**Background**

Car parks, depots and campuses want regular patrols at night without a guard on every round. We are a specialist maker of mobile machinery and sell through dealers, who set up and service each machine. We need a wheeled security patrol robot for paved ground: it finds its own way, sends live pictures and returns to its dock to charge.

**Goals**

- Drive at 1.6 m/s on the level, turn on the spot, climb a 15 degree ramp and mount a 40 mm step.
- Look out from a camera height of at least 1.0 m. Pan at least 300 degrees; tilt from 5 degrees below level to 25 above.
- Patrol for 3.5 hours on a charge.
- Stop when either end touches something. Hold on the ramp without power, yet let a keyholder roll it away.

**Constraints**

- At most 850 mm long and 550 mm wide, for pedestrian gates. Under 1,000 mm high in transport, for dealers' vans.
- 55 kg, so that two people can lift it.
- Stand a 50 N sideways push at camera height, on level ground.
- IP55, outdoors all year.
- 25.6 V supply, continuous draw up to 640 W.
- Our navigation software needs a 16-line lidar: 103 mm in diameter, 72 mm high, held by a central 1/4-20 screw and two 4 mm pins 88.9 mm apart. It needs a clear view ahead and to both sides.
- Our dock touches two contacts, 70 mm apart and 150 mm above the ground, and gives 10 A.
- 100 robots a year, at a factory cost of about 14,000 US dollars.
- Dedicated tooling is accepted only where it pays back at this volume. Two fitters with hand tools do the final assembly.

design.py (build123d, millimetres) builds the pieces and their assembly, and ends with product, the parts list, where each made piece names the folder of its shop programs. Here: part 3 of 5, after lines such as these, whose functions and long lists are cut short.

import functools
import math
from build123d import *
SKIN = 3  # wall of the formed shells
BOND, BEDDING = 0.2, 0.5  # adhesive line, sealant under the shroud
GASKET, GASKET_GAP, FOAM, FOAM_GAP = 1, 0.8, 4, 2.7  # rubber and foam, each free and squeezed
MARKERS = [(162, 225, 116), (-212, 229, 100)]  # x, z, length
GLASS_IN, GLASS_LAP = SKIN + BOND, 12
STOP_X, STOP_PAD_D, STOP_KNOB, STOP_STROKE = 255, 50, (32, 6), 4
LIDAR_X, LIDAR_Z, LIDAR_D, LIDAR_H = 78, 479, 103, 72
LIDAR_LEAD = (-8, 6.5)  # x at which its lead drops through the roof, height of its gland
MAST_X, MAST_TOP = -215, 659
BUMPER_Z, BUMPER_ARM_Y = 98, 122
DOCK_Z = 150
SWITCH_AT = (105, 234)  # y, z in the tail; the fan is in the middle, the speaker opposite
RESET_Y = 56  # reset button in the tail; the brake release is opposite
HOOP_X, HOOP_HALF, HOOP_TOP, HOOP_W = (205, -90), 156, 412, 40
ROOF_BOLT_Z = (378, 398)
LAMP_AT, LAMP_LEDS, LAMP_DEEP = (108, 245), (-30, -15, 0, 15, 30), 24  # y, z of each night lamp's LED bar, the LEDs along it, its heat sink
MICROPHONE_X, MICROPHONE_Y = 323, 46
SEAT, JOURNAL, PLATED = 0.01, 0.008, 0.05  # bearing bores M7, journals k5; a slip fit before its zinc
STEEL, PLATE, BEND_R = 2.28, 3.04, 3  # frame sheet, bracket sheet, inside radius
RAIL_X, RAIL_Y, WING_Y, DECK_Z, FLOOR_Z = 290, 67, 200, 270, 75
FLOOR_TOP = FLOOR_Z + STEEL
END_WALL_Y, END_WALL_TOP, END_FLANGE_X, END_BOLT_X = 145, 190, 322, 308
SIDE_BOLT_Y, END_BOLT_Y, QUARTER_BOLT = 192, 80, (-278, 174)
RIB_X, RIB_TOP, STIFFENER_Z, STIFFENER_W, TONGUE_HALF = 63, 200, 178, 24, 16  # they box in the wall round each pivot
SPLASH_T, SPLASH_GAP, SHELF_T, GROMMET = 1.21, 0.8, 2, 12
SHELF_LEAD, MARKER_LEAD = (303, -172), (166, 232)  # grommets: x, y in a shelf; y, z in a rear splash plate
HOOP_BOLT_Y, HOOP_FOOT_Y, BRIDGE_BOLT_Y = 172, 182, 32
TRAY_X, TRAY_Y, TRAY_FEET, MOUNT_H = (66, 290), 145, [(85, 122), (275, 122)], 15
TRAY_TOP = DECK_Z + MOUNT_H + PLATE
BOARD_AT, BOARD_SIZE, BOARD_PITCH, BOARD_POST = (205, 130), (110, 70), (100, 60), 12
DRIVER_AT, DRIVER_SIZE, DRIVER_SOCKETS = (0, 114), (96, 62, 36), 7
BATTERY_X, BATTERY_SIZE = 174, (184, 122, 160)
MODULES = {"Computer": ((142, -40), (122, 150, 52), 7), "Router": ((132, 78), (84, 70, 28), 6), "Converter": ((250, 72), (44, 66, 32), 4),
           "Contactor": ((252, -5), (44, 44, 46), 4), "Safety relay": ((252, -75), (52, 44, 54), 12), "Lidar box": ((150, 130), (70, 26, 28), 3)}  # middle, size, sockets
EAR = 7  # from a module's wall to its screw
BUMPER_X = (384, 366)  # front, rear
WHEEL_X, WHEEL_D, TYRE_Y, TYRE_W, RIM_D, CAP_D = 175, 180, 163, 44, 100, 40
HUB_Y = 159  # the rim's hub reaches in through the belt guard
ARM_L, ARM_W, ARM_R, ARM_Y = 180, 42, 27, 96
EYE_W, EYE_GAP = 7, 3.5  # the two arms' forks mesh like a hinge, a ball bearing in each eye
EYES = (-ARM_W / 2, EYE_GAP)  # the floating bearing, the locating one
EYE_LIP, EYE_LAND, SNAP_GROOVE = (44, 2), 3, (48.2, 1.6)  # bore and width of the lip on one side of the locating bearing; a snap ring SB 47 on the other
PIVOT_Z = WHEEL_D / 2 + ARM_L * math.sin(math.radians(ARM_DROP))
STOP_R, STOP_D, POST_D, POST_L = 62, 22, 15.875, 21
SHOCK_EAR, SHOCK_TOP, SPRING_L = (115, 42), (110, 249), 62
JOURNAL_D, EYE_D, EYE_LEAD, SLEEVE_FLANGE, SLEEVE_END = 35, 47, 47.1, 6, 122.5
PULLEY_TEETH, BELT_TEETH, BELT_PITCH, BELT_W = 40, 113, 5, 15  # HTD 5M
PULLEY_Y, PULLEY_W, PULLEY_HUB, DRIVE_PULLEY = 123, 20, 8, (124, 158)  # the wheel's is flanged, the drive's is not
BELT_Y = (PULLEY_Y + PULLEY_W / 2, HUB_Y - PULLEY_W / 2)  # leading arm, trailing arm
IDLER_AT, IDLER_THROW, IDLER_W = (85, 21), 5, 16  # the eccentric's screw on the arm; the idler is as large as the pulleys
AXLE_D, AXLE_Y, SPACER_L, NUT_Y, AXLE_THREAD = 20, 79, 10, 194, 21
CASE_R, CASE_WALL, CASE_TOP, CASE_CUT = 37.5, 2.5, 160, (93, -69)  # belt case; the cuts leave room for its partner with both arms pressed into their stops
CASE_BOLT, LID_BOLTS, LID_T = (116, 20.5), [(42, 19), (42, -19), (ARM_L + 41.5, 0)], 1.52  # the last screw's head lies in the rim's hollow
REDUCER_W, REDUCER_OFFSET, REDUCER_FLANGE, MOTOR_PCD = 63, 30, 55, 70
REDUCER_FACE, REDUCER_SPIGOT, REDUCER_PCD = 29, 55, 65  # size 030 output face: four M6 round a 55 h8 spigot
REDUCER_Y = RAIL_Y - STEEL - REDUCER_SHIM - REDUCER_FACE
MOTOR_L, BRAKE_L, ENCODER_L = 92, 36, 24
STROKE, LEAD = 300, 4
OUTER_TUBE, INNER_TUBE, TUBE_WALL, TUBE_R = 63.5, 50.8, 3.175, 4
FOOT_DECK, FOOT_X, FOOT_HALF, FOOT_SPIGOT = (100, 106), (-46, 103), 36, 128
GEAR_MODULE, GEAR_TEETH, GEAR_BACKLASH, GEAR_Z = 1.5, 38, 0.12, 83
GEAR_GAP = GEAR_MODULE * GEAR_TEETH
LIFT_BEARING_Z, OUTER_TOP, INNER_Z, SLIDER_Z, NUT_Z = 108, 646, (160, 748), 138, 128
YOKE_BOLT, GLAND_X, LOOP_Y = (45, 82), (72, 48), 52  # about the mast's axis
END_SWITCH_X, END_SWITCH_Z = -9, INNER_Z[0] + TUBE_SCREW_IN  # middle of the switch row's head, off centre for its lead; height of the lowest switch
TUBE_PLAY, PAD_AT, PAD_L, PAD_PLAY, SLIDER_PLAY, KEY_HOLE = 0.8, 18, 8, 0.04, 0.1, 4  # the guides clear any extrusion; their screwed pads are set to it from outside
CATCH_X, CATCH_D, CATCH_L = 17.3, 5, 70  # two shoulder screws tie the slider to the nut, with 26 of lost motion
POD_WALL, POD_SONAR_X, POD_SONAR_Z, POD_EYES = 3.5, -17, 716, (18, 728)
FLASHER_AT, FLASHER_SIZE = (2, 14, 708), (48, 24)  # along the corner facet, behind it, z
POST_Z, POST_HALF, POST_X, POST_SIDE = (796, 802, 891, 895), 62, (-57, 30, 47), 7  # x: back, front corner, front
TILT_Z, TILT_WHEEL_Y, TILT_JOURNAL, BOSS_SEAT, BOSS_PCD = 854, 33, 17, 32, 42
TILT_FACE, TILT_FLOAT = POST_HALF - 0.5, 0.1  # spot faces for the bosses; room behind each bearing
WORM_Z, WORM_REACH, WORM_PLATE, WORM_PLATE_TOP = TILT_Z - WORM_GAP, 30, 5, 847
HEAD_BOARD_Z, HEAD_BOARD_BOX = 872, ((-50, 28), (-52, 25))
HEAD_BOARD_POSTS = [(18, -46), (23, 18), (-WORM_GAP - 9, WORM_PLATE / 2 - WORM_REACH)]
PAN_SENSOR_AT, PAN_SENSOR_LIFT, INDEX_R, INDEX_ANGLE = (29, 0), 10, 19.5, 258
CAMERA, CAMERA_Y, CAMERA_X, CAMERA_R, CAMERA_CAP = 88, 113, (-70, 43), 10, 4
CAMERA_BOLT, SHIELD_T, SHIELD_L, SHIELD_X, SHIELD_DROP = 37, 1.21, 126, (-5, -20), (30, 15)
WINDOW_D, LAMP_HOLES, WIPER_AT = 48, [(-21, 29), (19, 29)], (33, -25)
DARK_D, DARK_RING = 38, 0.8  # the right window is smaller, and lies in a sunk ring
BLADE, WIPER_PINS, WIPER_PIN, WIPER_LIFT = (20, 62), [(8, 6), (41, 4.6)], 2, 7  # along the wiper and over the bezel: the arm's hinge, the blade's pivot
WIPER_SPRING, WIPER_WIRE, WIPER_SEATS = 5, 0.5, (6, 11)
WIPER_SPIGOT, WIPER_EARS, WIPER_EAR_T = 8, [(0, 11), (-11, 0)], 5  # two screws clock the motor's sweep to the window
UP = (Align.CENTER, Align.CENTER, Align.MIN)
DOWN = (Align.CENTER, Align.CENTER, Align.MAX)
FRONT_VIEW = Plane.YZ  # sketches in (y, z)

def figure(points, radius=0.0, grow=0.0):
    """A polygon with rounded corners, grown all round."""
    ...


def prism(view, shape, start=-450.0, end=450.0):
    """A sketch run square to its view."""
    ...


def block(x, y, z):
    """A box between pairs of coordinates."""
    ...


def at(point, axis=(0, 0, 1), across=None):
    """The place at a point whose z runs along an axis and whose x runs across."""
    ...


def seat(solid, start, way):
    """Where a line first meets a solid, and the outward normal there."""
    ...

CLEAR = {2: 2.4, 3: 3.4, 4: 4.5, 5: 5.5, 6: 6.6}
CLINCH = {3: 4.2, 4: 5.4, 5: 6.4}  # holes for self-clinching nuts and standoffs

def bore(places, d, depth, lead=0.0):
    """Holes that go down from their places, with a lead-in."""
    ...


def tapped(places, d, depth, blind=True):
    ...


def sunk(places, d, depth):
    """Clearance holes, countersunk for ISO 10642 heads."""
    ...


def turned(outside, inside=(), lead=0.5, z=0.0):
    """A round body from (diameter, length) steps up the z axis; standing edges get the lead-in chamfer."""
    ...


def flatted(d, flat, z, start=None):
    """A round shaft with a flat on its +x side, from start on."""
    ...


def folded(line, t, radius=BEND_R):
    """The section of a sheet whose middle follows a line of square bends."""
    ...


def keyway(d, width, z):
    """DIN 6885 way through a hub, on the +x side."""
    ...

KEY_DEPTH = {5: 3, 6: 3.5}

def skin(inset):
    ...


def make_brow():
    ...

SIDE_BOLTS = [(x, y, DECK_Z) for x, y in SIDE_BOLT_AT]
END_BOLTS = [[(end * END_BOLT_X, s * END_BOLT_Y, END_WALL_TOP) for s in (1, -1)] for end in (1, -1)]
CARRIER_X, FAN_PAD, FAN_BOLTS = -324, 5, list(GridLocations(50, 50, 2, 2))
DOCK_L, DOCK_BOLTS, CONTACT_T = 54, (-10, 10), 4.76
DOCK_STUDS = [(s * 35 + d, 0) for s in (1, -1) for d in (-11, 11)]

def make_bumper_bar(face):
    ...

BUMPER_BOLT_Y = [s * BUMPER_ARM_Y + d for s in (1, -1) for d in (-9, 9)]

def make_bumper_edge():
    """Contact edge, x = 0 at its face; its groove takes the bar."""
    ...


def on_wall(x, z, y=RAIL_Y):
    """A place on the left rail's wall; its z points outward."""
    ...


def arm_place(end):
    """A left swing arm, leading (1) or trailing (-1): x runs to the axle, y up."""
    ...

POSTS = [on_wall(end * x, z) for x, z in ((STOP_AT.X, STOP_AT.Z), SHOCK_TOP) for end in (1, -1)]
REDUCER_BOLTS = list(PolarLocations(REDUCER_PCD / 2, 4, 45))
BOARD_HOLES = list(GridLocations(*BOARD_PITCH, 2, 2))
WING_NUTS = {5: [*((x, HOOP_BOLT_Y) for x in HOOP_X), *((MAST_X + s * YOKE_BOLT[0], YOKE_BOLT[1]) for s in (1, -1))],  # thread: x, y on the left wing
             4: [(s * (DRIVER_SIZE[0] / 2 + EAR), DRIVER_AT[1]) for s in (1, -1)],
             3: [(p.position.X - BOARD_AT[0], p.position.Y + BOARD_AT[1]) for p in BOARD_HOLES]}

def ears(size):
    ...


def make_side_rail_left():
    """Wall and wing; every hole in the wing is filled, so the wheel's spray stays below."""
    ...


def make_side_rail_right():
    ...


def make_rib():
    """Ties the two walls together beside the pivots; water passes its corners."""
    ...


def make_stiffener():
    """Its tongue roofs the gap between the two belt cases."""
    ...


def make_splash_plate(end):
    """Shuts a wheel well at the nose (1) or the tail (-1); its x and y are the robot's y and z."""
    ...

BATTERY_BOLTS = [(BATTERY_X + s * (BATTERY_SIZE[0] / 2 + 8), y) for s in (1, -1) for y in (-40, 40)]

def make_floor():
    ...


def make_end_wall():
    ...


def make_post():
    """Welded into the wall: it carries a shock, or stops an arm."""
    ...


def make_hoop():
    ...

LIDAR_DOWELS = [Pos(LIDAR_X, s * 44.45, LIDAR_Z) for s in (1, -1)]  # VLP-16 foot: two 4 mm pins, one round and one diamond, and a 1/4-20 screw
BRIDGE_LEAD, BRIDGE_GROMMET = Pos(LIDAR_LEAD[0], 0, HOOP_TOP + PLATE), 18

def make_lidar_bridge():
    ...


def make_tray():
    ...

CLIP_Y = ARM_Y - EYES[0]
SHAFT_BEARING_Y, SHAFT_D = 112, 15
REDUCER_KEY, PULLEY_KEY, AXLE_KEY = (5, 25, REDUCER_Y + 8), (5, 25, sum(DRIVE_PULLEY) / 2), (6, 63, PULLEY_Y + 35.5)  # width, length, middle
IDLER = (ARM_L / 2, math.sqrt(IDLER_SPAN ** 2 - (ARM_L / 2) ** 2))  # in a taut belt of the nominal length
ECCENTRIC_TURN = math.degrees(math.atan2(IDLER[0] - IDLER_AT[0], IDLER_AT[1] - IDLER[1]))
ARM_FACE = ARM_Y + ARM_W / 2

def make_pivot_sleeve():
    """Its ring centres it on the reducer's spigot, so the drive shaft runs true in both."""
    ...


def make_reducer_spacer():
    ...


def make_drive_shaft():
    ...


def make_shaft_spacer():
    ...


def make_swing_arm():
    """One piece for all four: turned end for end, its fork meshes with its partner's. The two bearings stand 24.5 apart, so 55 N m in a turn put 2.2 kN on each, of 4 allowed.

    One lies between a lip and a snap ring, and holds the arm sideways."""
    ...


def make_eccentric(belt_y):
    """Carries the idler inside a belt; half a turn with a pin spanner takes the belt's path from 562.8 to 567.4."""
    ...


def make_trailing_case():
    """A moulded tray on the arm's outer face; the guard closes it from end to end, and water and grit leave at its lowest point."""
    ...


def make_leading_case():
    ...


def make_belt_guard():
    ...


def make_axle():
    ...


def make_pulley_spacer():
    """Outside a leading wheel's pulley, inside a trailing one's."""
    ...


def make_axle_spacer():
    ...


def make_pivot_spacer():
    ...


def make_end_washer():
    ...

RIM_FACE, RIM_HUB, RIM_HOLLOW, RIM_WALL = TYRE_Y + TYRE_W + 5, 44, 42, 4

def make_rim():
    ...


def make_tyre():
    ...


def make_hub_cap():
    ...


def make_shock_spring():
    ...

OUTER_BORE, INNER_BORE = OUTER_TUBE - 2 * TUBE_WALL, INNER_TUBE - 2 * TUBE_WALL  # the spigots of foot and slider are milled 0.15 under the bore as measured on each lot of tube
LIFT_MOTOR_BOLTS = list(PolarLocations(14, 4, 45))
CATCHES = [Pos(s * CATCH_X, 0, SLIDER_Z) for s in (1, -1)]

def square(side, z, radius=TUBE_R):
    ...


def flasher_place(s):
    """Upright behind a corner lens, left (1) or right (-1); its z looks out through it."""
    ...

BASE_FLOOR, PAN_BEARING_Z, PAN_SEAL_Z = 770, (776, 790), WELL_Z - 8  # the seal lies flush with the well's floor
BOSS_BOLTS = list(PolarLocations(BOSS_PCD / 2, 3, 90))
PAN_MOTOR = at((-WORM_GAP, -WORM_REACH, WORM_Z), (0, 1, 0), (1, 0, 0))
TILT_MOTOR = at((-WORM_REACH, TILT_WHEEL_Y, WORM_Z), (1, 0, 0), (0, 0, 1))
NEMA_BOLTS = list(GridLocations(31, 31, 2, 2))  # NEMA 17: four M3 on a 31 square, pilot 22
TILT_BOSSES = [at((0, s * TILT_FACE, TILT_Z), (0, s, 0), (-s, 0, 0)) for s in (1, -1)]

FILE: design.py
def make_tilt_boss():
    """Holds a bearing and a lip seal in the post's cheek."""
    with BuildPart() as boss:
        add(turned([(BOSS_SEAT - 0.04, 6), (52, 6)], [(26 - SEAT, 5 + TILT_FLOAT), (23, 2 - TILT_FLOAT), (26, 5)], 0.4, -6))
        add(turned([(34, 2)], [(29.7, 2)], 0, -4), mode=Mode.SUBTRACT)  # O-ring groove
        sunk([Pos(0, 0, 6) * p for p in BOSS_BOLTS], 3, 6)
    return boss.part


# ---------------------------------------------------------------- camera housings: z forward along the lens, x outward
CAMERA_BOLTS = list(GridLocations(2 * CAMERA_BOLT, 2 * CAMERA_BOLT, 2, 2))
BLOCK_BOLTS = list(GridLocations(36, 36, 2, 2))
HOUSING_ENDS = (CAMERA_X[0] + GASKET_GAP, CAMERA_X[1] - GASKET_GAP)


def camera_section():
    with BuildSketch() as section:
        RectangleRounded(CAMERA, CAMERA, CAMERA_R)
        with BuildSketch(mode=Mode.SUBTRACT) as room:
            with Locations((3.5, 0)):
                Rectangle(CAMERA - 13, CAMERA - 6)
            with Locations(*CAMERA_BOLTS):
                RectangleRounded(10, 10, 3, mode=Mode.SUBTRACT)
    return section.sketch


def make_camera_housing():
    """Cut from an extrusion; the thick wall takes the tilt shaft."""
    back, front = HOUSING_ENDS
    with BuildPart() as housing:
        add(prism(Plane.XY, camera_section(), back, front))
        bore([at((-CAMERA / 2, 0, 0), (-1, 0, 0))], TILT_JOURNAL, 10)
        bore([Pos(5 - CAMERA / 2, 0, front)], 6.5, front - 22)
        tapped([Pos(5 - CAMERA / 2, 0, 22)], 6, 22, blind=False)
        tapped([at((0, 0, z), (0, 0, way), (1, 0, 0)) * p for z, way in ((back, -1), (front, 1)) for p in CAMERA_BOLTS], 3, 8)
    return housing.part


def make_camera_gasket():
    with BuildPart() as gasket:
        extrude(camera_section(), amount=GASKET)
        bore([Pos(0, 0, GASKET) * p for p in CAMERA_BOLTS], 3.2, GASKET)
    return gasket.part


def camera_cap():
    with BuildPart() as cap:
        with BuildSketch():
            RectangleRounded(CAMERA, CAMERA, CAMERA_R)
        extrude(amount=CAMERA_CAP)
        sunk([Pos(0, 0, CAMERA_CAP) * p for p in CAMERA_BOLTS], 3, CAMERA_CAP)
    return cap.part


def make_camera_back():
    with BuildPart() as back:
        add(camera_cap())
        sunk([Pos(0, 0, CAMERA_CAP) * p for p in BLOCK_BOLTS], 3, CAMERA_CAP)
    return back.part


def make_bezel(lamps):
    face = Pos(0, 0, CAMERA_CAP)
    with BuildPart() as bezel:
        add(camera_cap())
        glass, ring = (WINDOW_D, 0) if lamps else (DARK_D, DARK_RING)
        bore([face], WINDOW_D + 0.6, ring or 2.5, 0 if ring else 0.5)
        bore([face], glass + 0.6, ring + 2.5)
        bore([face], glass - 8, CAMERA_CAP)
        if lamps:
            bore([face * Pos(x, y, 0) for x, y in LAMP_HOLES], 13, CAMERA_CAP)
            bore([at((*WIPER_AT, 0), (0, 0, -1))], WIPER_SPIGOT, CAMERA_CAP, 0.5)
            sunk([face * Pos(WIPER_AT) * Pos(ear) for ear in WIPER_EARS], 3, CAMERA_CAP)
    return bezel.part


def make_sun_shield():
    """y is up; the long flange lies outside."""
    half, reach = CAMERA / 2 + 0.1 + SHIELD_T / 2, SHIELD_L / 2
    with BuildPart() as shield:
        add(prism(Plane.XY, folded([(half, half - SHIELD_DROP[0]), (half, half), (-half, half), (-half, half - SHIELD_DROP[1])], SHIELD_T, CAMERA_R + 0.1), -reach, reach))
    return shield.part


# The wiper's pieces: z = 0 on the bezel, y along the arm. A spring under the arm's tail presses the blade's middle on with 1 N.
WIPER_AXES = [at((4, y, z), (1, 0, 0)) for y, z in WIPER_PINS]


def make_wiper_hub():
    (y, z), seat_z = WIPER_PINS[0], WIPER_SEATS[0]
    with BuildPart() as hub:
        add(turned([(10, seat_z - 1), (3.6, 1.9)], lead=0, z=1))
        add(block((-1.5, 1.5), (3.5, y + 2.6), (2, z + 2.6)))
        add(flatted(3.2, 1.1, (1, 4.1)), mode=Mode.SUBTRACT)
        bore(WIPER_AXES[:1], WIPER_PIN + 0.3, 8)
    return hub.part


def make_wiper_arm():
    (hinge_y, _), (pivot_y, _), tail = *WIPER_PINS, WIPER_SEATS[1]
    root, knee, tip = hinge_y - 2.7, hinge_y + 4, pivot_y + 3
    with BuildPart() as arm:
        add(prism(FRONT_VIEW, figure([(-3.5, tail), (root, tail), (root, 3.5), (knee, 3.5), (tip - 6, 2.4), (tip, 2.4), (tip, 9), (knee, tail + 2), (-3.5, tail + 2)]), -3.3, 3.3))
        add(prism(FRONT_VIEW, figure([(root, 0), (root, 9.6), (knee, 9.6), (knee + 4, 7.6), (tip, 7.6), (tip, 0)]), -1.8, 1.8), mode=Mode.SUBTRACT)
        add(turned([(3.6, 1.9)], lead=0, z=tail - 1.9))  # the spring's peg; it meets the hub's when the arm is lifted
        bore(WIPER_AXES, WIPER_PIN + 0.1, 8)
    return arm.part


def make_wiper_carrier():
    (start, end), (y, z) = BLADE, WIPER_PINS[1]
    with BuildPart() as carrier:
        add(prism(FRONT_VIEW, figure([(start, 1.6), (end, 1.6), (end, 4), (y + 2.5, z + 2.4), (y - 2.5, z + 2.4), (start, 4)]), -1.5, 1.5))
        bore(WIPER_AXES[1:], WIPER_PIN + 0.3, 8)
    return carrier.part


def make_wiper_spring():
    length = WIPER_SEATS[1] - WIPER_SEATS[0]
    return turned([(WIPER_SPRING, length)], [(WIPER_SPRING - 2 * WIPER_WIRE, length)], 0)


# ---------------------------------------------------------------- bare circuit boards
def board(size, holes):
    with BuildPart() as bare:
        Box(*size, 1.6, align=UP)
        if holes:
            bore([Pos(x, y, 1.6) for x, y in holes], 3.2, 1.6)
    return bare.part


DECK_BOARD = (BOARD_SIZE, [(p.position.X, p.position.Y) for p in BOARD_HOLES])
HEAD_BOARD_AT = [sum(span) / 2 for span in HEAD_BOARD_BOX]
HEAD_BOARD = ([b - a for a, b in HEAD_BOARD_BOX], [(x - HEAD_BOARD_AT[0], y - HEAD_BOARD_AT[1]) for x, y in HEAD_BOARD_POSTS])
FLASHER_BOARD = (FLASHER_SIZE, [])
# Middles of the connectors: on the backs of the flasher boards, on top of the others
CONTROL_PLUGS = [(x, y) for y in (-26, 26) for x in range(-35, 36, 14)] + [(25, -5), (36, 13)]
POWER_PLUGS = [(-30, 22), (-10, 28), (30, 22), (-26, -26), (0, -26), (26, -26), (-13, 17)]
HEAD_PLUGS = [(23, -1), (15, -1), (15, -16), (-30, -47), (-42, 20), (23, -30), (-28, 20), (23, -16), (15, 14)]  # about the mast's axis
FLASHER_PLUGS = [(x, 0) for x in (-14, 0, 14)]


def make_control_board():
    return board(*DECK_BOARD)


def make_power_board():
    return board(*DECK_BOARD)


def make_head_board():
    return board(*HEAD_BOARD)


def make_flasher_board():
    return board(*FLASHER_BOARD)


def make_blue_flasher_board():
    return board(*FLASHER_BOARD)


# ---------------------------------------------------------------- standard parts
HEADS = {"ISO4762": {3: (5.5, 3, 2.5), 4: (7, 4, 3), 5: (8.5, 5, 4), 6: (10, 6, 5)}, "ISO7380": {3: (5.7, 1.65, 2), 4: (7.6, 2.2, 2.5), 5: (9.5, 2.75, 3), 6: (10.5, 3.3, 4)},
         "ISO10642": {3: (6.72, 1.86, 2), 4: (8.96, 2.48, 2.5), 5: (11.2, 3.1, 3), 6: (13.44, 3.72, 4)},
         "ISO4026": {3: (3, 0, 1.5), 4: (4, 0, 2), 6: (6, 0, 3)}, "TAPPING": {2.9: (5.5, 2.4, 1.5)}}  # across, high, key
BEARINGS = {6001: (12, 17.1, 28, 8), 6004: (20, 27, 42, 12), 6803: (17, 19.9, 26, 5), 6805: (25, 28.8, 37, 7), 6807: (35, 38.8, 47, 7), 6902: (15, 19.2, 28, 7)}  # bore, inner ring, outside, width


def hexagon(across, z):
    with BuildPart() as bar:
        with BuildSketch(Plane.XY.offset(z[0])):
            RegularPolygon(across / 2, 6, major_radius=False)
        extrude(amount=z[1] - z[0])
    return bar.part


def make_screw(kind, d, length):
    across, high, key = HEADS[kind][d]
    top = 0 if kind in ("ISO10642", "ISO4026") else high
    with BuildPart() as screw:
        Cylinder(d / 2, length, align=DOWN)
        if kind == "ISO10642":
            Cone(d / 2, across / 2, high, align=DOWN)
        elif high:
            Cylinder(across / 2, high, align=UP)
            fillet(screw.edges().sort_by(Axis.Z)[-1], 0.3 if kind == "ISO4762" else 0.7 * high)
        add(hexagon(key, (top - 0.45 * d, top)), mode=Mode.SUBTRACT)
    return screw.part


def make_ring(inside, outside, width, z=0.0):
    return turned([(outside, width)], [(inside, width)], 0, z)

def make_inner_ring(number):
    d, ring, _, width = BEARINGS[number]
    return make_ring(d, ring, width)


def make_outer_ring(number):
    _, ring, d, width = BEARINGS[number]
    return make_ring(ring + 0.2, d, width)


def make_nut(d, across, high):
    with BuildPart() as nut:
        add(hexagon(across, (0, high)))
        bore([Pos(0, 0, high)], d, high)
    return nut.part


def make_lock_nut(d):
    across, high, collar = {4: (7, 3.2, 1.8), 16: (24, 14.8, 4.8)}[d]
    with BuildPart() as nut:
        add(make_nut(d, across, high))
        add(make_ring(d, 0.94 * across, collar, high))
    return nut.part


def make_clinch_nut(d):
    return turned([(CLINCH[d], 0.9), ({4: 7.9, 5: 8.7}[d], 2)], [(d, 2.9)], 0, -0.9)


def make_o_ring(bore_d, cord):
    with BuildPart() as ring:
        Torus((bore_d + cord) / 2, cord / 2)
    return ring.part


def make_dowel(d, length):
    return turned([(d, length)], lead=0.1 * d)


def make_diamond_pin(d, length, shank, over_lands):
    """Its head bears on two lands, along x, and is relieved along y."""
    with BuildSketch() as head:
        add(figure([(0.7 * d, 0), (0, 0.35 * d), (-0.7 * d, 0), (0, -0.35 * d)]))
        Circle(over_lands / 2, mode=Mode.INTERSECT)
    with BuildPart() as pin:
        add(make_dowel(d, length))
        with BuildSketch(Plane.XY.offset(shank)):
            Circle(d)
            add(head.sketch, mode=Mode.SUBTRACT)
        extrude(amount=length - shank, mode=Mode.SUBTRACT)
    return pin.part


def make_gland():
    """Split, so that it closes round a lead which has its plugs."""
    with BuildPart() as gland:
        add(turned([(16, 13.5), (20, 12), (16, 4.5)], lead=0, z=-8))
        add(hexagon(20, (0, 3.5)))
        bore([Pos(0, 0, 22)], 7, 30)
    return gland.part


def make_cable_grip():
    with BuildPart() as grip:
        add(block((-7.3, 7.3), (13.6, 22.1), (0, 16)))
        for x, d in MAST_LEADS:
            bore([Pos(x, MAST_LEAD_Y, 16)], d - 0.4, 16)
    return grip.part


MAST_LEADS, MAST_LEAD_Y = ((-2.6, 6), (3.6, 4)), 17.5  # x and diameter of the head's cable and the pod's


def make_circlip(groove, rim, t):
    """Sprung into its groove; the rim is its other diameter."""
    with BuildPart() as clip:
        add(make_ring(min(groove, rim), max(groove, rim), t))
        add(block((-2, 2), (-30, 0), (0, t)), mode=Mode.SUBTRACT)
    return clip.part


def make_key(d, width, length, z):
    with BuildPart() as key:
        with BuildSketch(Plane.YZ.offset(d / 2 - KEY_DEPTH[width])):
            with Locations((0, z)):
                SlotOverall(length, width, rotation=90)
        extrude(amount=width)
    return key.part


def make_standoff(length):
    with BuildPart() as standoff:
        add(hexagon(5.5, (0, length)))
        Cylinder(1.5, 6, align=DOWN)
        bore([Pos(0, 0, length)], 3, 7)
    return standoff.part


def make_shoulder_screw():
    with BuildPart() as screw:
        add(turned([(6, 11), (7.98, 16), (13, 5.5)], lead=0, z=-11))
        add(hexagon(4, (18, 22)), mode=Mode.SUBTRACT)
    return screw.part


def make_catch_screw():
    with BuildPart() as screw:
        add(turned([(4, 8), (CATCH_D, CATCH_L), (9, 4)], lead=0, z=-8))
        add(hexagon(2.5, (CATCH_L + 1.5, CATCH_L + 4)), mode=Mode.SUBTRACT)
    return screw.part


def make_flange_screw(length):
    """ISO 7380-2 M6; on an eccentric, its flange laps over the idler's inner ring."""
    with BuildPart() as screw:
        add(make_screw("ISO7380", 6, length))
        add(make_ring(6, 13.6, 1.2))
    return screw.part


def make_lidar_screw():
    with BuildPart() as screw:
        add(turned([(6.35, 9.5), (9.5, 6.35)], lead=0, z=-9.5))
        add(hexagon(4.76, (3, 7)), mode=Mode.SUBTRACT)
    return screw.part


def make_grommet(hole, inside, wall):
    return turned([(hole + 2, 1.5), (hole, wall), (hole + 4, 1.5)], [(inside, wall + 3)], 0, -wall - 1.5)


def make_rubber_buffer():
    return turned([(4, 10), (15, MOUNT_H), (4, 10)], lead=0, z=-10)


# ---------------------------------------------------------------- bought drive parts
MOTOR_BOLTS = list(PolarLocations(MOTOR_PCD / 2, 4, 45))
REDUCER_TOP = Pos(REDUCER_OFFSET, 0, REDUCER_FLANGE)
ALONG_Y = on_wall(0, 0, 0)
REDUCER_TAPS = [on_wall(0, 0, REDUCER_FACE) * p for p in REDUCER_BOLTS]
EYE_Z = (arm_place(1) * Pos(*SHOCK_EAR, 0)).position
SHOCK_L = math.dist((EYE_Z.X, EYE_Z.Z), SHOCK_TOP)
SPRING_SEAT = (SHOCK_L - SPRING_L) / 2


def make_reducer_case():
    with BuildPart() as case:
        spigot = (REDUCER_SPIGOT, REDUCER_W / 2 - REDUCER_FACE)
        add(ALONG_Y * turned([spigot, (80, 2 * REDUCER_FACE), spigot], z=-REDUCER_W / 2))
        add(block((10, REDUCER_OFFSET + 22), (-22, 22), (-40, REDUCER_FLANGE)))
        add(REDUCER_TOP * square(60, (-12, 0)))
        add(ALONG_Y * turned([(25.2, 21.8), (38.2, 19.4), (25.2, 21.8)], lead=0, z=-REDUCER_W / 2), mode=Mode.SUBTRACT)
        add(REDUCER_TOP * turned([(21.8, 36.2), (16.2, 3.8), (24.2, 31.8), (50.1, 3.2)], lead=0, z=-75), mode=Mode.SUBTRACT)
        bore(REDUCER_TAPS, 6, 11)
        bore([REDUCER_TOP * p for p in MOTOR_BOLTS], 5, 12)
    return case.part


def make_reducer_output():
    with BuildPart() as output:
        add(turned([(25, 21.7), (38, 19.2), (25, 21.7)], [(14, 62.6)], 0, 0.2 - REDUCER_W / 2))
        add(keyway(14, 5, (-40, 40)), mode=Mode.SUBTRACT)
    return output.part


def make_reducer_input():
    with BuildPart() as worm:
        add(turned([(21.6, 36), (16, 4), (24, 31)], [(0, 43), (14, 28)], 0, -74.9))
        add(keyway(14, 5, (-31.9, 0)), mode=Mode.SUBTRACT)
    return worm.part


def make_drive_motor():
    """60 mm servo flange: pilot 50, four holes on 70."""
    with BuildPart() as motor:
        add(square(60, (0, MOTOR_L)))
        with Locations(*(Pos(x, y, 8) for x in (-27, 27) for y in (-27, 27))):
            Box(15, 15, MOTOR_L, align=UP, mode=Mode.SUBTRACT)
        Cylinder(25, 3, align=DOWN)
        bore([Pos(0, 0, 8) * p for p in MOTOR_BOLTS], 5.5, 8)
        add(turned([(14.2, 13), (30.2, 60.2)], lead=0, z=-3), mode=Mode.SUBTRACT)
    return motor.part


def make_drive_rotor():
    with BuildPart() as rotor:
        add(turned([(14, 40.1), (30, 60)], lead=0, z=-30))
        add(block((0, 9), (-2.5, 2.5), (-28, -6)))
    return rotor.part


BRAKE_LEVER = Pos(0, 38, MOTOR_L + BRAKE_L - 8)


def make_drive_brake():
    with BuildPart() as brake:
        add(turned([(56, BRAKE_L)], lead=1, z=MOTOR_L))
        add(BRAKE_LEVER * block((-4, 4), (-12, 4), (-4, 0)))  # hand release
    return brake.part


def make_drive_encoder():
    return turned([(50, ENCODER_L)], lead=2, z=MOTOR_L + BRAKE_L)


def toothed(width):
    """HTD 5M grooves."""
    tip = PULLEY_TEETH * BELT_PITCH / (2 * math.pi) - 0.572
    with BuildPart() as blank:
        with BuildSketch():
            Circle(tip)
            with PolarLocations(tip, PULLEY_TEETH):
                RectangleRounded(4.4, 3.3, 1.2, mode=Mode.SUBTRACT)
        extrude(amount=width)
    return blank.part


def make_drive_pulley():
    width = DRIVE_PULLEY[1] - DRIVE_PULLEY[0]
    with BuildPart() as pulley:
        add(toothed(width))
        bore([Pos(0, 0, width)], SHAFT_D, width)
        add(keyway(SHAFT_D, 5, (0, width)), mode=Mode.SUBTRACT)
    return pulley.part


def make_wheel_pulley():
    """z = 0 at its flanged end."""
    length = PULLEY_W + PULLEY_HUB
    with BuildPart() as pulley:
        add(toothed(PULLEY_W))
        for z in (0, PULLEY_W - 1.5):
            add(turned([(70, 1.5)], lead=0, z=z))
        add(turned([(40, PULLEY_HUB)], lead=0, z=PULLEY_W))
        bore([Pos(0, 0, length)], AXLE_D, length)
        add(keyway(AXLE_D, 6, (0, length)), mode=Mode.SUBTRACT)
    return pulley.part


def make_belt():
    """Round wheel pulley, drive pulley and idler, in the arm's x and y; its teeth meet their grooves."""
    r, tooth = PULLEY_TEETH * BELT_PITCH / (2 * math.pi), [(-1.8, 0), (-1.4, 1), (-0.6, 1.9), (0.6, 1.9), (1.4, 1), (1.8, 0)]
    centres = [(ARM_L, 0), (0, 0), IDLER]
    spans = [Vector(b) - Vector(a) for a, b in zip(centres, centres[1:] + centres[:1])]

    def point(s, depth):
        for centre, span, after in zip(centres, spans, spans[1:] + spans[:1]):
            run = span.length + r * math.radians(span.get_angle(after))
            if s <= run:
                angle, on_span = math.atan2(span.X, -span.Y) - max(s - span.length, 0) / r, Vector(centre) + span * min(s / span.length, 1)
                return on_span.X + (r - depth) * math.cos(angle), on_span.Y + (r - depth) * math.sin(angle)
            s -= run

    with BuildPart() as belt:
        with BuildSketch(Plane.XY.offset(-BELT_W / 2)):
            add(figure(centres, grow=r + 1.168))
            add(figure([point((k + 0.5) * BELT_PITCH + u, 0.54 + h) for k in range(BELT_TEETH) for u, h in tooth]), mode=Mode.SUBTRACT)
        extrude(amount=BELT_W)
    return belt.part


def make_idler():
    """Toothed, and wider than the belt; z = 0 at the foot of its inner ring."""
    with BuildPart() as idler:
        add(Pos(0, 0, 6 - IDLER_W / 2) * toothed(IDLER_W))
        bore([Pos(0, 0, 6 + IDLER_W / 2)], 27.2, IDLER_W)
    return idler.part


def shock_end(steps, bores, z, eye):
    with BuildPart() as end:
        add(turned(steps, bores, 0, z))
        add(Pos(0, 0, eye) * ALONG_Y * make_ring(8.05, 18, 15.6, -7.8))
    return end.part


def make_shock_body():
    return shock_end([(14, 8), (24, SPRING_SEAT + 26)], [(0, 4), (8.1, SPRING_SEAT + 30)], 6, 0)


def make_shock_rod():
    return shock_end([(8, SPRING_L - 12), (34, 3), (14, SPRING_SEAT - 9)], (), SPRING_SEAT + 12, SHOCK_L)


def make_lead_screw():
    top = NUT_Z + NUT_L + STROKE
    with BuildPart() as screw:
        add(turned([(8, LIFT_BEARING_Z - 5 - GEAR_Z), (12, 4), (11.5, 1), (12, 16), (16, top - LIFT_BEARING_Z - 16), (22, 8)], lead=0, z=GEAR_Z))
        add(block((-4, 4), (3, 5), (GEAR_Z, GEAR_Z + 17)), mode=Mode.SUBTRACT)
    return screw.part


NUT_L, LIFT_MOTOR_L = 40, 104


def make_lead_nut():
    """It pushes the mast up; the catch screws in its flange hold the mast down, and keep the nut from turning."""
    half = OUTER_BORE / 2 - TUBE_PLAY
    with BuildPart() as nut:
        add(block((-half, half), (-13, 13), (NUT_Z, SLIDER_Z)))
        add(turned([(26, NUT_L)], lead=1, z=NUT_Z))
        bore([Pos(0, 0, NUT_Z + NUT_L)], 16.1, NUT_L)
        bore(CATCHES, 4, SLIDER_Z - NUT_Z)
    return nut.part


def make_lift_motor():
    with BuildPart() as motor:
        add(turned([(32, 14), (35.8, 57), (36, 33), (21.96, 2.5)], [(0, LIFT_MOTOR_L - 8), (8.1, 10.5)], 0.4, -LIFT_MOTOR_L))
        bore(LIFT_MOTOR_BOLTS, 3, 7)
    return motor.part


def make_stepper():
    with BuildPart() as motor:
        Box(42.3, 42.3, 20, align=DOWN)
        chamfer(motor.edges().filter_by(Axis.Z), 4)
        Cylinder(21.97 / 2, 2, align=UP)
        bore([Pos(0, 0, 2)], 5.1, 18)
        bore(NEMA_BOLTS, 3, 4.5)
    return motor.part


def make_wiper_motor():
    with BuildPart() as motor:
        add(turned([(12, 30), (WIPER_SPIGOT - 0.05, CAMERA_CAP)], lead=0, z=-30))
        with BuildSketch():
            for x, y in WIPER_EARS:
                SlotCenterPoint((x / 2, y / 2), (x, y), 7)
        extrude(amount=-WIPER_EAR_T)
        add(make_ring(WIPER_SPIGOT - 1.6, WIPER_SPIGOT, 1.4, CAMERA_CAP / 2 - 0.7), mode=Mode.SUBTRACT)  # O-ring groove
        bore([Pos(0, 0, CAMERA_CAP)], 3.1, 6 + CAMERA_CAP)
        bore([Pos(ear) for ear in WIPER_EARS], 3, WIPER_EAR_T)
    return motor.part


# ---------------------------------------------------------------- bought electrics
SOCKET_H = 6


def sockets(size, count):
    """Places of the keyed sockets on a module's top."""
    rows = 1 if 9 * count < size[0] else 2
    return [Pos(0, 0, size[2] + SOCKET_H) * p for p in GridLocations((size[0] - 10) / (count // rows - 1), 22, count // rows, rows)]


def make_module(size, count):
    with BuildPart() as module:
        Box(*size, align=UP)
        fillet(module.edges().filter_by(Axis.Z), 2)
        if size[1] > 60:  # cooling fins
            with Locations(*((0, s * y, size[2]) for s in (1, -1) for y in range(14, size[1] // 2 - 3, 7))):
                Box(size[0], 4, 8, align=DOWN, mode=Mode.SUBTRACT)
        Box(size[0] + 2 * EAR + 10, 20, 2, align=UP)
        bore([Pos(0, 0, 2) * ear for ear in ears(size)], CLEAR[4], 2)
        with Locations(*sockets(size, count)):
            Box(8, 12, SOCKET_H, align=DOWN)
    return module.part


BATTERY_POLES = [Pos(-76, y, BATTERY_SIZE[2] + 8) for y in (-48, -30, -12)]  # minus, data, plus


BATTERY_FOOT = 8
BATTERY_TAPS = [Pos(x - BATTERY_X, y, BATTERY_FOOT) for x, y in BATTERY_BOLTS]


def make_battery():
    with BuildPart() as pack:
        Box(*BATTERY_SIZE, align=UP)
        fillet(pack.edges().filter_by(Axis.Z), 6)
        Box(BATTERY_SIZE[0] + 28, 100, BATTERY_FOOT, align=UP)
        bore(BATTERY_TAPS, 5, BATTERY_FOOT)
        with Locations(*BATTERY_POLES):
            Box(16, 14, 8, align=DOWN)
    return pack.part


LIDAR_GLAND = at((-LIDAR_D / 2 - 14, 0, LIDAR_LEAD[1]), (-1, 0, 0))  # its fixed lead leaves the side of the base


def make_lidar():
    with BuildPart() as lidar:
        add(turned([(LIDAR_D, 19), (LIDAR_D - 6, 38), (LIDAR_D, LIDAR_H - 57)]))
        add(LIDAR_GLAND * Pos(0, 0, -16) * turned([(10, 16)]))
        bore([Rot(180, 0, 0)], 6.35, 8)
        bore([Pos(0, p.position.Y, 0) * Rot(180, 0, 0) for p in LIDAR_DOWELS], 4.05, 6)
    return lidar.part


def make_lidar_window():
    return make_ring(LIDAR_D - 6, LIDAR_D - 1, 38, 19)


def make_antenna():
    return turned([(12, 12), (40, 15)], lead=1, z=-12)


def make_stop_button():
    return turned([(20, 26), (22, 14), (42, 0.8)], [(0, 25), (12.1, 15.8)], 0.3, -40)


def make_stop_knob():
    """z = 0 under its head. Latched down, its whole fluted rim still stands over the ring, to be twisted free."""
    d, high = STOP_KNOB
    with BuildPart() as knob:
        add(turned([(12, 15), (d, high)], lead=0, z=-15))
        fillet(knob.edges().sort_by(Axis.Z)[-1], 1)
        with PolarLocations(d / 2 + 1.5, 12):
            Cylinder(3, high, align=UP, mode=Mode.SUBTRACT)
    return knob.part


def make_main_switch():
    with BuildPart() as switch:
        add(square(36, (0, 28)))
        add(turned([(22, 10)], lead=0, z=-10))
        Box(7, 20, 21, align=DOWN)
    return switch.part


def make_reset_button():  # z = 0 on the inside of its panel
    return turned([(12, 1.5), (19, 2), (16, 14), (14, 12)], lead=0.4, z=-7.5)


def make_brake_release():  # z = 0 on the inside of its panel
    with BuildPart() as knob:
        add(turned([(22, 14), (6, 9), (16, 3), (10, 12), (9, 12)], z=-30))  # the contacts lie behind the bush
        add(block((-1, 1), (-4, 4), (-30, -20)), mode=Mode.SUBTRACT)  # keyway of its lock
    return knob.part


def make_speaker():
    return turned([(50, 4), (40, 6), (24, 8)], [(40, 2), (0, 16)], 0)


def make_fan():
    with BuildPart() as fan:
        add(square(60, (0, 15)))
        bore([Pos(0, 0, 15)], 56, 15)
        Cylinder(12, 15, align=UP)
        with PolarLocations(0, 2):
            Box(58, 3, 2, align=UP)
        bore([Pos(0, 0, 15) * p for p in FAN_BOLTS], 4.3, 15)
    return fan.part


def make_fan_guard():
    with BuildPart() as guard:
        add(square(60, (0, 2)))
        for d in (24, 36, 48):
            add(make_ring(d, d + 8, 2), mode=Mode.SUBTRACT)
        with PolarLocations(0, 2, angular_range=180):
            Box(58, 2, 2, align=UP)
        bore([Pos(0, 0, 2) * p for p in FAN_BOLTS], 3.4, 2)
    return guard.part


def make_sonar(bezel, high):
    with BuildPart() as sonar:
        add(turned([(19.7, 18), (bezel, high)], [(0, 17.2 + high), (15, 0.8)], 0, -18))
        chamfer(sonar.edges().group_by(Axis.Z)[-1].sort_by(SortBy.RADIUS)[-1], 0.6 * high)
    return sonar.part


def make_dock_receiver():
    return turned([(19.7, 18), (23, 2), (16, 2)], z=-18)


def make_twin_sensor(d, spacing, deep):
    """Two eyes on a case; z = 0 at the pod's outside."""
    with BuildPart() as sensor:
        with Locations((0, 0, -POD_WALL - 0.1)):
            Box(2 * spacing + d + 2, d + 4, deep, align=DOWN)
        with Locations(*((s * spacing, 0, 0) for s in (1, -1))):
            add(turned([(d, POD_WALL + 0.7)], [(0, POD_WALL - 0.8), (d - 3, 1.5)], 0, -POD_WALL - 0.1))
    return sensor.part


def make_lamp(d, nose, body):
    """An LED with its optic looking along z."""
    return turned([(body, 4), (d, nose)], lead=0, z=-4)


def make_night_led():
    """Five lensed LEDs on a finned bar: its 115 cm2 shed 2 W at 25 K over the air in the body."""
    with BuildPart() as bar:
        Box(76, 20, 3, align=DOWN)
        with GridLocations(8, 0, 10, 1):
            Box(2, 20, LAMP_DEEP, align=DOWN)
        with Locations(*((x, 0, 0) for x in LAMP_LEDS)):
            Cylinder(2.25, 2.5, align=UP)
    return bar.part


def make_led_strip(length):
    return block((5 - length / 2, length / 2 - 5), (-5, 5), (-4.1, -2.1))


def make_home_sensor():
    with BuildPart() as sensor:
        add(block((-4, 11.5), (-4, 4), (0, 6)))
        bore([Pos(0, 0, 6)], 3.2, 6)
    return sensor.part


def make_switch_row():
    """Its head lies at the top; the switches run down from it, over the magnet's way."""
    return prism(Plane.XY, figure([(-14, -5), (4, -5), (4, -STROKE - 5), (14, -STROKE - 5), (14, 5), (-14, 5)]), 0.1, 5)


def make_camera_block():
    with BuildPart() as camera:
        add(square(50, (CAMERA_X[0], CAMERA_X[1] - 22)))
        add(turned([(38, 21)], [(0, 17), (28, 4)], 0.5, CAMERA_X[1] - 22))
        bore([at((0, 0, CAMERA_X[0]), (0, 0, -1), (1, 0, 0)) * p for p in BLOCK_BOLTS], 3, 6)
    return camera.part


# ---------------------------------------------------------------- places
HERE, FLIP, MAST = [Location()], Rot(180, 0, 0), Pos(MAST_X, 0, 0)
SIDES = [Location(), Rot(0, 0, 180)]  # left and right, or front and rear
CORNERS = {"front left": (0, 1), "rear left": (0, -1), "rear right": (1, 1), "front right": (1, -1)}  # side, end
ARMS = [SIDES[side] * arm_place(end) for side, end in CORNERS.values()]
AXLES = [SIDES[side] * on_wall(end * WHEEL_X, WHEEL_D / 2, 0) for side, end in CORNERS.values()]
DRIVES = [side * on_wall(0, PIVOT_Z, 0) for side in SIDES]
REDUCERS = [side * Pos(0, REDUCER_Y, PIVOT_Z) for side in SIDES]
MOTORS = [p * REDUCER_TOP for p in REDUCERS]
OUT = (-1, 1, -1, 1)  # the way out of the robot, along each arm's z
SHOCKS = [SIDES[side] * at((end * EYE_Z.X, ARM_Y, EYE_Z.Z), (end * (SHOCK_TOP[0] - EYE_Z.X), 0, SHOCK_TOP[1] - EYE_Z.Z), (SHOCK_TOP[1] - EYE_Z.Z, 0, end * (EYE_Z.X - SHOCK_TOP[0])))
          for side, end in CORNERS.values()]
FRAME_POSTS = [side * p for side in SIDES for p in POSTS]
BUMPERS = [end * Pos(x, 0, BUMPER_Z) for end, x in zip(SIDES, BUMPER_X)]
DOCK = at((-RAIL_X - STEEL, 0, DOCK_Z), (-1, 0, 0), (0, -1, 0))
UNITS = {name: Pos(*middle, TRAY_TOP) for name, (middle, *_) in MODULES.items()}
DRIVERS = [side * Pos(*DRIVER_AT, DECK_Z) for side in SIDES]
BOARDS = [Pos(-BOARD_AT[0], s * BOARD_AT[1], DECK_Z - STEEL + BOARD_POST) for s in (1, -1)]
CARRIER = [at((CARRIER_X, s * SWITCH_AT[0], SWITCH_AT[1]), (1, 0, 0), (0, 1, 0)) for s in (1, 0, -1)]  # switch, fan, speaker
FAN = CARRIER[1] * Pos(0, 0, FAN_PAD)
RESET, RELEASE = (CARRIER[1] * Pos(s * RESET_Y, 0, 0) for s in (1, -1))
LIFT_MOTOR = MAST * Pos(GEAR_GAP, 0, FOOT_DECK[1]) * FLIP
LIFT_GEARS = [MAST * Pos(0, 0, GEAR_Z), MAST * Pos(GEAR_GAP, 0, GEAR_Z) * Rot(0, 0, 180 / GEAR_TEETH)]
SWITCH_ROW = [MAST * at((END_SWITCH_X, -OUTER_TUBE / 2, END_SWITCH_Z + STROKE), (0, -1, 0), (1, 0, 0))]
FLASHERS = [MAST * flasher_place(s) for s in (1, -1)]
STEPPERS = [MAST * PAN_MOTOR, MAST * TILT_MOTOR]
TILT = MAST * at((0, 0, TILT_Z), (0, 1, 0), (0, 0, 1))
WORM_WHEELS = [MAST * Pos(0, 0, WORM_Z), TILT * Pos(0, 0, TILT_WHEEL_Y)]
BOSSES = [MAST * p for p in TILT_BOSSES]
HOME_SENSORS = [MAST * Pos(*PAN_SENSOR_AT, POST_Z[1] + PAN_SENSOR_LIFT) * Rot(0, 0, 180), MAST * Pos(WORM_PLATE / 2 - WORM_REACH, TILT_WHEEL_Y - 9, WORM_PLATE_TOP)]
CAMERAS = [MAST * at((0, s * CAMERA_Y, TILT_Z), (1, 0, 0), (0, s, 0)) for s in (1, -1)]
BEZELS = [p * Pos(0, 0, CAMERA_X[1]) for p in CAMERAS]
BACKS = [p * Pos(0, 0, CAMERA_X[0]) * FLIP for p in CAMERAS]
WIPER = BEZELS[0] * Pos(*WIPER_AT, 0)
WIPER_FACE = WIPER * Pos(0, 0, CAMERA_CAP)
LIDAR_CAP = Pos(LIDAR_X, 0, LIDAR_Z + LIDAR_H - 3)
YOKES = [MAST * side * Pos(0, 0, DECK_Z) for side in SIDES]
SPLASH_PLATES = [[at((end * (RAIL_X - SPLASH_T / 2) - s * SPLASH_T / 2, 0, 0), (s, 0, 0), (0, s, 0)) for s in (1, -1)] for end in (1, -1)]
PLACES, SCREWS = {}, {}


def each(outer, *inner):
    """Every inner place on every outer one."""
    return [a * b for a in outer for b in inner]


def up(z):
    return Pos(0, 0, z)


def on_arms(y, *points, arms=range(4)):
    """Places on swing arms that look outward, at the robot's y; a pair of y is for leading and trailing arms."""
    return [ARMS[k] * Pos(*p, OUT[k] * ((y[k % 2] if isinstance(y, (list, tuple)) else y) - ARM_Y)) * Rot(0, 90 - 90 * OUT[k], 0) for k in arms for p in points]


def under_wings(points):
    return [Pos(x, s * y, DECK_Z - STEEL) * FLIP for s in (1, -1) for x, y in points]


def on_shell(inset, start, way, across, gap):
    """A place inside the body's skin, looking out."""
    point, normal = seat(skin(inset), start, way)
    return at(point - normal * gap, normal, Vector(across) - normal * normal.dot(Vector(across)))


def marker_places(x, z, _):
    return [on_shell(SKIN, (x, s * 400, z), (0, -s, 0), (1, 0, 0), 0.45) for s in (1, -1)]


def placed(name, piece, places):
    PLACES[name] = places
    return [place * piece for place in places]


def screws(name, kind, d, length, places):
    """Machine screws go in with medium thread locker, which also seals those that pass through the head's walls."""
    SCREWS[name] = f"{kind} {'M' * (kind != 'TAPPING')}{d}x{length}"
    return placed(name, make_screw(kind, d, length), places)


if __name__ == "__main__":
    markers = [marker_places(*marker) for marker in MARKERS]
    lamps = [on_shell(GLASS_IN + SKIN, (400, s * LAMP_AT[0], LAMP_AT[1]), (-1, 0, 0), (0, 1, 0), 0.85) for s in (1, -1)]
    microphones = [at(point + normal * BOND, normal) for point, normal in (seat(make_brow(), (MICROPHONE_X + 1.6, s * MICROPHONE_Y, 300), (0, 0, 1)) for s in (1, -1))]
    side_bolts = [at((x, s * y, z), (0, 0, -1)) for s in (1, -1) for x, y, z in SIDE_BOLTS]
    end_bolts = [at(p, (0, 0, -1)) for end in END_BOLTS for p in end]
    quarter_bolts = [at((QUARTER_BOLT[0], s * QUARTER_BOLT[1], DECK_Z), (0, 0, -1)) for s in (1, -1)]
    pivot_bearings, studs = each(ARMS, *map(up, EYES)), [DOCK * Pos(x, y, DOCK_L) for x, y in DOCK_STUDS]
    axle_bearings = each(ARMS, Pos(ARM_L, 0, -SPACER_L / 2 - 12), Pos(ARM_L, 0, SPACER_L / 2))
    lift_bearings, pan_bearings = each([MAST], up(LIFT_BEARING_Z), up(LIFT_BEARING_Z + 8)), each([MAST], *map(up, PAN_BEARING_Z))
    idlers, glands = on_arms([y - 6 for y in BELT_Y], IDLER), [YOKES[0] * Pos(x, LOOP_Y, 0) for x in GLAND_X]
    roof_bolts = [at((x, s * HOOP_HALF, z), (0, s, 0)) for x, z in zip(HOOP_X, ROOF_BOLT_Z) for s in (1, -1)]
    board_posts = each(BOARDS, *BOARD_HOLES)
    head_posts = [MAST * Pos(x, y, HEAD_BOARD_Z) for x, y in HEAD_BOARD_POSTS]
    assembly = Compound(children=[
        *placed("Floor", make_floor(), [up(FLOOR_Z)]),  # Floor
        *placed("Side rail left", make_side_rail_left(), HERE),  # Side rail left
        *placed("Side rail right", make_side_rail_right(), HERE),  # Side rail right
        *placed("Rail clinch nut", make_clinch_nut(5), under_wings(WING_NUTS[5])),  # Rail clinch nut
        *placed("Driver clinch nut", make_clinch_nut(4), under_wings(WING_NUTS[4])),  # Driver clinch nut
        *placed("Board standoff", make_ring(3, CLINCH[3], BOARD_POST), each(under_wings(WING_NUTS[3]), FLIP)),  # Board standoff
        *placed("End wall", make_end_wall(), SIDES),  # End wall
        *placed("Dock clinch nut", make_clinch_nut(5), [DOCK * Pos(0, y, -STEEL) * FLIP for y in DOCK_BOLTS]),  # Dock clinch nut
        *placed("Rib", make_rib(), each(SIDES, at((RIB_X, 0, 0), FRONT_VIEW.z_dir, FRONT_VIEW.x_dir))),  # Rib
        *placed("Stiffener", make_stiffener(), each(SIDES, up(STIFFENER_Z))),  # Stiffener
        *placed("Front splash plate", make_splash_plate(1), SPLASH_PLATES[0]),  # Front splash plate
        *placed("Rear splash plate", make_splash_plate(-1), SPLASH_PLATES[1]),  # Rear splash plate
        *placed("Marker grommet", make_grommet(GROMMET, 8, SPLASH_T), [p * Pos(*MARKER_LEAD, SPLASH_T) for p in SPLASH_PLATES[1]]),  # Marker grommet
        *placed("Post", make_post(), FRAME_POSTS),  # Post
        *placed("Stop sleeve", make_ring(POST_D + 0.1, STOP_D, 14, POST_L - 14), each(SIDES, *POSTS[:2])),  # Stop sleeve
        *placed("Hoop", make_hoop(), [Pos(x, 0, 0) for x in HOOP_X]),  # Hoop
        *placed("Bridge clinch nut", make_clinch_nut(5), [Pos(x, s * BRIDGE_BOLT_Y, HOOP_TOP - PLATE) * FLIP for x in HOOP_X for s in (1, -1)]),  # Bridge clinch nut
        *placed("Roof clinch nut", make_clinch_nut(5), each(roof_bolts, up(-PLATE) * FLIP)),  # Roof clinch nut
        *screws("Hoop screw", "ISO4762", 5, 8, [Pos(x, s * HOOP_BOLT_Y, DECK_Z + PLATE) for x in HOOP_X for s in (1, -1)]),  # Hoop screw
        *placed("Lidar bridge", make_lidar_bridge(), HERE),  # Lidar bridge
        *screws("Bridge screw", "ISO4762", 5, 8, [Pos(x, s * BRIDGE_BOLT_Y, HOOP_TOP + PLATE) for x in HOOP_X for s in (1, -1)]),  # Bridge screw
        *placed("Bridge grommet", make_grommet(BRIDGE_GROMMET, 12, PLATE), [BRIDGE_LEAD]),  # Bridge grommet
        *placed("Front bumper bar", make_bumper_bar(BUMPER_X[0]), [up(BUMPER_Z)]),  # Front bumper bar
        *placed("Rear bumper bar", make_bumper_bar(BUMPER_X[1]), [SIDES[1] * up(BUMPER_Z)]),  # Rear bumper bar
        *placed("Bumper edge", make_bumper_edge(), BUMPERS),  # Bumper edge
        *screws("Bumper screw", "ISO4762", 4, 8, each(SIDES, *(Pos(END_BOLT_X, y, BUMPER_Z - STEEL) * FLIP for y in BUMPER_BOLT_Y))),  # Bumper screw
        *placed("Reducer case", make_reducer_case(), REDUCERS),  # Reducer case
        *placed("Reducer input", make_reducer_input(), MOTORS),  # Reducer input
        *placed("Reducer output", make_reducer_output(), each(REDUCERS, ALONG_Y)),  # Reducer output
        *placed("Reducer spacer", make_reducer_spacer(), each(DRIVES, up(REDUCER_Y + REDUCER_FACE))),  # Reducer spacer
        *placed("Drive motor", make_drive_motor(), MOTORS),  # Drive motor
        *placed("Drive rotor", make_drive_rotor(), MOTORS),  # Drive rotor
        *placed("Drive brake", make_drive_brake(), MOTORS),  # Drive brake
        *placed("Drive encoder", make_drive_encoder(), MOTORS),  # Drive encoder
        *screws("Motor screw", "ISO4762", 5, 16, each(MOTORS, *(p * up(8) for p in MOTOR_BOLTS))),  # Motor screw
        *placed("Pivot sleeve", make_pivot_sleeve(), DRIVES),  # Pivot sleeve
        *screws("Sleeve screw", "ISO10642", 6, 20, each(DRIVES, *(p * up(RAIL_Y + SLEEVE_FLANGE) for p in REDUCER_BOLTS))),  # Sleeve screw
        *placed("Drive shaft", make_drive_shaft(), DRIVES),  # Drive shaft
        *placed("Shaft bearing inner", make_inner_ring(6902), each(DRIVES, up(SHAFT_BEARING_Y))),  # Shaft bearing inner
        *placed("Shaft bearing outer", make_outer_ring(6902), each(DRIVES, up(SHAFT_BEARING_Y))),  # Shaft bearing outer
        *placed("Shaft circlip", make_circlip(29.4, 23.6, 1.2), each(DRIVES, up(SHAFT_BEARING_Y + 7.05))),  # Shaft circlip
        *placed("Shaft spacer", make_shaft_spacer(), each(DRIVES, up(SHAFT_BEARING_Y + 7))),  # Shaft spacer
        *placed("Reducer key", make_key(14, *REDUCER_KEY), DRIVES),  # Reducer key
        *placed("Pulley key", make_key(SHAFT_D, *PULLEY_KEY), DRIVES),  # Pulley key
        *placed("Drive pulley", make_drive_pulley(), each(DRIVES, up(DRIVE_PULLEY[0]))),  # Drive pulley
        *placed("End washer", make_end_washer(), each(DRIVES, up(DRIVE_PULLEY[1]))),  # End washer

        *screws("Shaft screw", "ISO4762", 5, 12, each(DRIVES, up(DRIVE_PULLEY[1] + PLATE))),  # Shaft screw
        *placed("Swing arm", make_swing_arm(), ARMS),  # Swing arm
        *placed("Pivot bearing inner", make_inner_ring(6807), pivot_bearings),  # Pivot bearing inner
        *placed("Pivot bearing outer", make_outer_ring(6807), pivot_bearings),  # Pivot bearing outer
        *placed("Pivot spacer", make_pivot_spacer(), each(ARMS, up(EYES[1] - EYE_GAP), up(EYES[1] + EYE_W))),  # Pivot spacer
        *placed("Eye circlip", make_circlip(SNAP_GROOVE[0], 43.6, 1.5), each(ARMS, up(EYES[1] - 1.55))),  # Eye circlip
        *placed("Arm circlip", make_circlip(33, 41, 1.5), each(DRIVES, up(CLIP_Y + 0.05))),  # Arm circlip
        *placed("Axle bearing inner", make_inner_ring(6004), axle_bearings),  # Axle bearing inner
        *placed("Axle bearing outer", make_outer_ring(6004), axle_bearings),  # Axle bearing outer
        *placed("Bearing circlip", make_circlip(44.5, 37, 1.75), each(ARMS, Pos(ARM_L, 0, 2.2 - ARM_W / 2))),  # Bearing circlip
        *placed("Axle", make_axle(), AXLES),  # Axle
        *placed("Axle spacer", make_axle_spacer(), each(AXLES, up(ARM_Y - SPACER_L / 2), up(PULLEY_Y - SPACER_L))),  # Axle spacer
        *placed("Axle key", make_key(AXLE_D, *AXLE_KEY), AXLES),  # Axle key
        *placed("Wheel pulley", make_wheel_pulley(), [p * (up(PULLEY_Y) if out < 0 else up(HUB_Y) * FLIP) for out, p in zip(OUT, AXLES)]),  # Wheel pulley
        *placed("Pulley spacer", make_pulley_spacer(), [p * up(PULLEY_Y + (PULLEY_W + PULLEY_HUB) * (out < 0)) for out, p in zip(OUT, AXLES)]),  # Pulley spacer
        *placed("Belt", make_belt(), [arm * up(out * (BELT_Y[out > 0] - ARM_Y)) for out, arm in zip(OUT, ARMS)]),  # Belt
        *placed("Short eccentric", make_eccentric(BELT_Y[0]), each(on_arms(ARM_FACE, IDLER, arms=(0, 2)), Rot(0, 0, -ECCENTRIC_TURN))),  # Short eccentric
        *placed("Long eccentric", make_eccentric(BELT_Y[1]), each(on_arms(ARM_FACE, IDLER, arms=(1, 3)), Rot(0, 0, ECCENTRIC_TURN))),  # Long eccentric
        *placed("Short eccentric screw", make_flange_screw(35), on_arms(BELT_Y[0] + 6, IDLER_AT, arms=(0, 2))),  # Short eccentric screw
        *placed("Long eccentric screw", make_flange_screw(50), on_arms(BELT_Y[1] + 6, IDLER_AT, arms=(1, 3))),  # Long eccentric screw
        *placed("Idler bearing inner", make_inner_ring(6004), idlers),  # Idler bearing inner
        *placed("Idler bearing outer", make_idler(), idlers),  # Idler bearing outer
        *placed("Leading belt case", make_leading_case(), each(ARMS[::2], up(-ARM_W / 2))),  # Leading belt case
        *placed("Trailing belt case", make_trailing_case(), each(ARMS[1::2], up(ARM_W / 2))),  # Trailing belt case
        *screws("Case screw", "ISO7380", 4, 10, on_arms(ARM_FACE + CASE_WALL, *((CASE_BOLT[0], s * CASE_BOLT[1]) for s in (1, -1)))),  # Case screw
        *placed("Belt guard", make_belt_guard(), [arm * up(out * (CASE_TOP - ARM_Y) - LID_T * (out < 0)) for out, arm in zip(OUT, ARMS)]),  # Belt guard
        *screws("Guard screw", "TAPPING", 2.9, 9.5, on_arms(CASE_TOP + LID_T, *LID_BOLTS)),  # Guard screw
        *placed("Rim", make_rim(), AXLES),  # Rim
        *placed("Tyre", make_tyre(), each(AXLES, up(TYRE_Y))),  # Tyre
        *placed("Axle washer", make_ring(17, 30, 3), each(AXLES, up(NUT_Y))),  # Axle washer
        *placed("Axle nut", make_lock_nut(16), each(AXLES, up(NUT_Y + 3))),  # Axle nut
        *placed("Hub cap", make_hub_cap(), AXLES),  # Hub cap
        *placed("Cap ring", make_o_ring(32.3, 2), each(AXLES, up(RIM_FACE - 4))),  # Cap ring
        *placed("Shock body", make_shock_body(), SHOCKS),  # Shock body
        *placed("Shock rod", make_shock_rod(), SHOCKS),  # Shock rod
        *placed("Shock spring", make_shock_spring(), each(SHOCKS, up(SPRING_SEAT))),  # Shock spring
        *placed("Spring collar", make_ring(24, 34, 4, -4), each(SHOCKS, up(SPRING_SEAT))),  # Spring collar
        *placed("Lower shock screw", make_shoulder_screw(), each(ARMS, Pos(*SHOCK_EAR, -8))),  # Lower shock screw
        *placed("Upper shock screw", make_shoulder_screw(), each(SIDES, *(p * up(POST_L) for p in POSTS[2:]))),  # Upper shock screw
        *placed("Battery", make_battery(), [Pos(BATTERY_X, 0, FLOOR_TOP)]),  # Battery
        *screws("Battery screw", "ISO7380", 5, 10, [Pos(x, y, FLOOR_Z) * FLIP for x, y in BATTERY_BOLTS]),  # Battery screw
        *placed("Rubber buffer", make_rubber_buffer(), [Pos(x, s * y, DECK_Z) for x, y in TRAY_FEET for s in (1, -1)]),  # Rubber buffer
        *placed("Buffer nut", make_lock_nut(4), under_wings(TRAY_FEET)),  # Buffer nut
        *placed("Tray", make_tray(), [up(DECK_Z + MOUNT_H)]),  # Tray
        *placed("Tray clinch nut", make_clinch_nut(4), [UNITS[name] * ear * up(-PLATE) * FLIP for name, (_, size, _) in MODULES.items() for ear in ears(size)]),  # Tray clinch nut
        *placed("Tray nut", make_lock_nut(4), [Pos(x, s * y, TRAY_TOP) for x, y in TRAY_FEET for s in (1, -1)]),  # Tray nut
        *placed("Computer", make_module(*MODULES["Computer"][1:]), [UNITS["Computer"]]),  # Computer
        *placed("Router", make_module(*MODULES["Router"][1:]), [UNITS["Router"]]),  # Router
        *placed("Converter", make_module(*MODULES["Converter"][1:]), [UNITS["Converter"]]),  # Converter
        *placed("Contactor", make_module(*MODULES["Contactor"][1:]), [UNITS["Contactor"]]),  # Contactor
        *placed("Safety relay", make_module(*MODULES["Safety relay"][1:]), [UNITS["Safety relay"]]),  # Safety relay
        *placed("Lidar box", make_module(*MODULES["Lidar box"][1:]), [UNITS["Lidar box"]]),  # Lidar box
        *screws("Module screw", "ISO4762", 4, 8, [UNITS[name] * ear * up(2) for name, (_, size, _) in MODULES.items() for ear in ears(size)]),  # Module screw
        *placed("Servo driver", make_module(DRIVER_SIZE, DRIVER_SOCKETS), DRIVERS),  # Servo driver
        *screws("Driver screw", "ISO4762", 4, 6, each(DRIVERS, *(ear * up(2) for ear in ears(DRIVER_SIZE)))),  # Driver screw
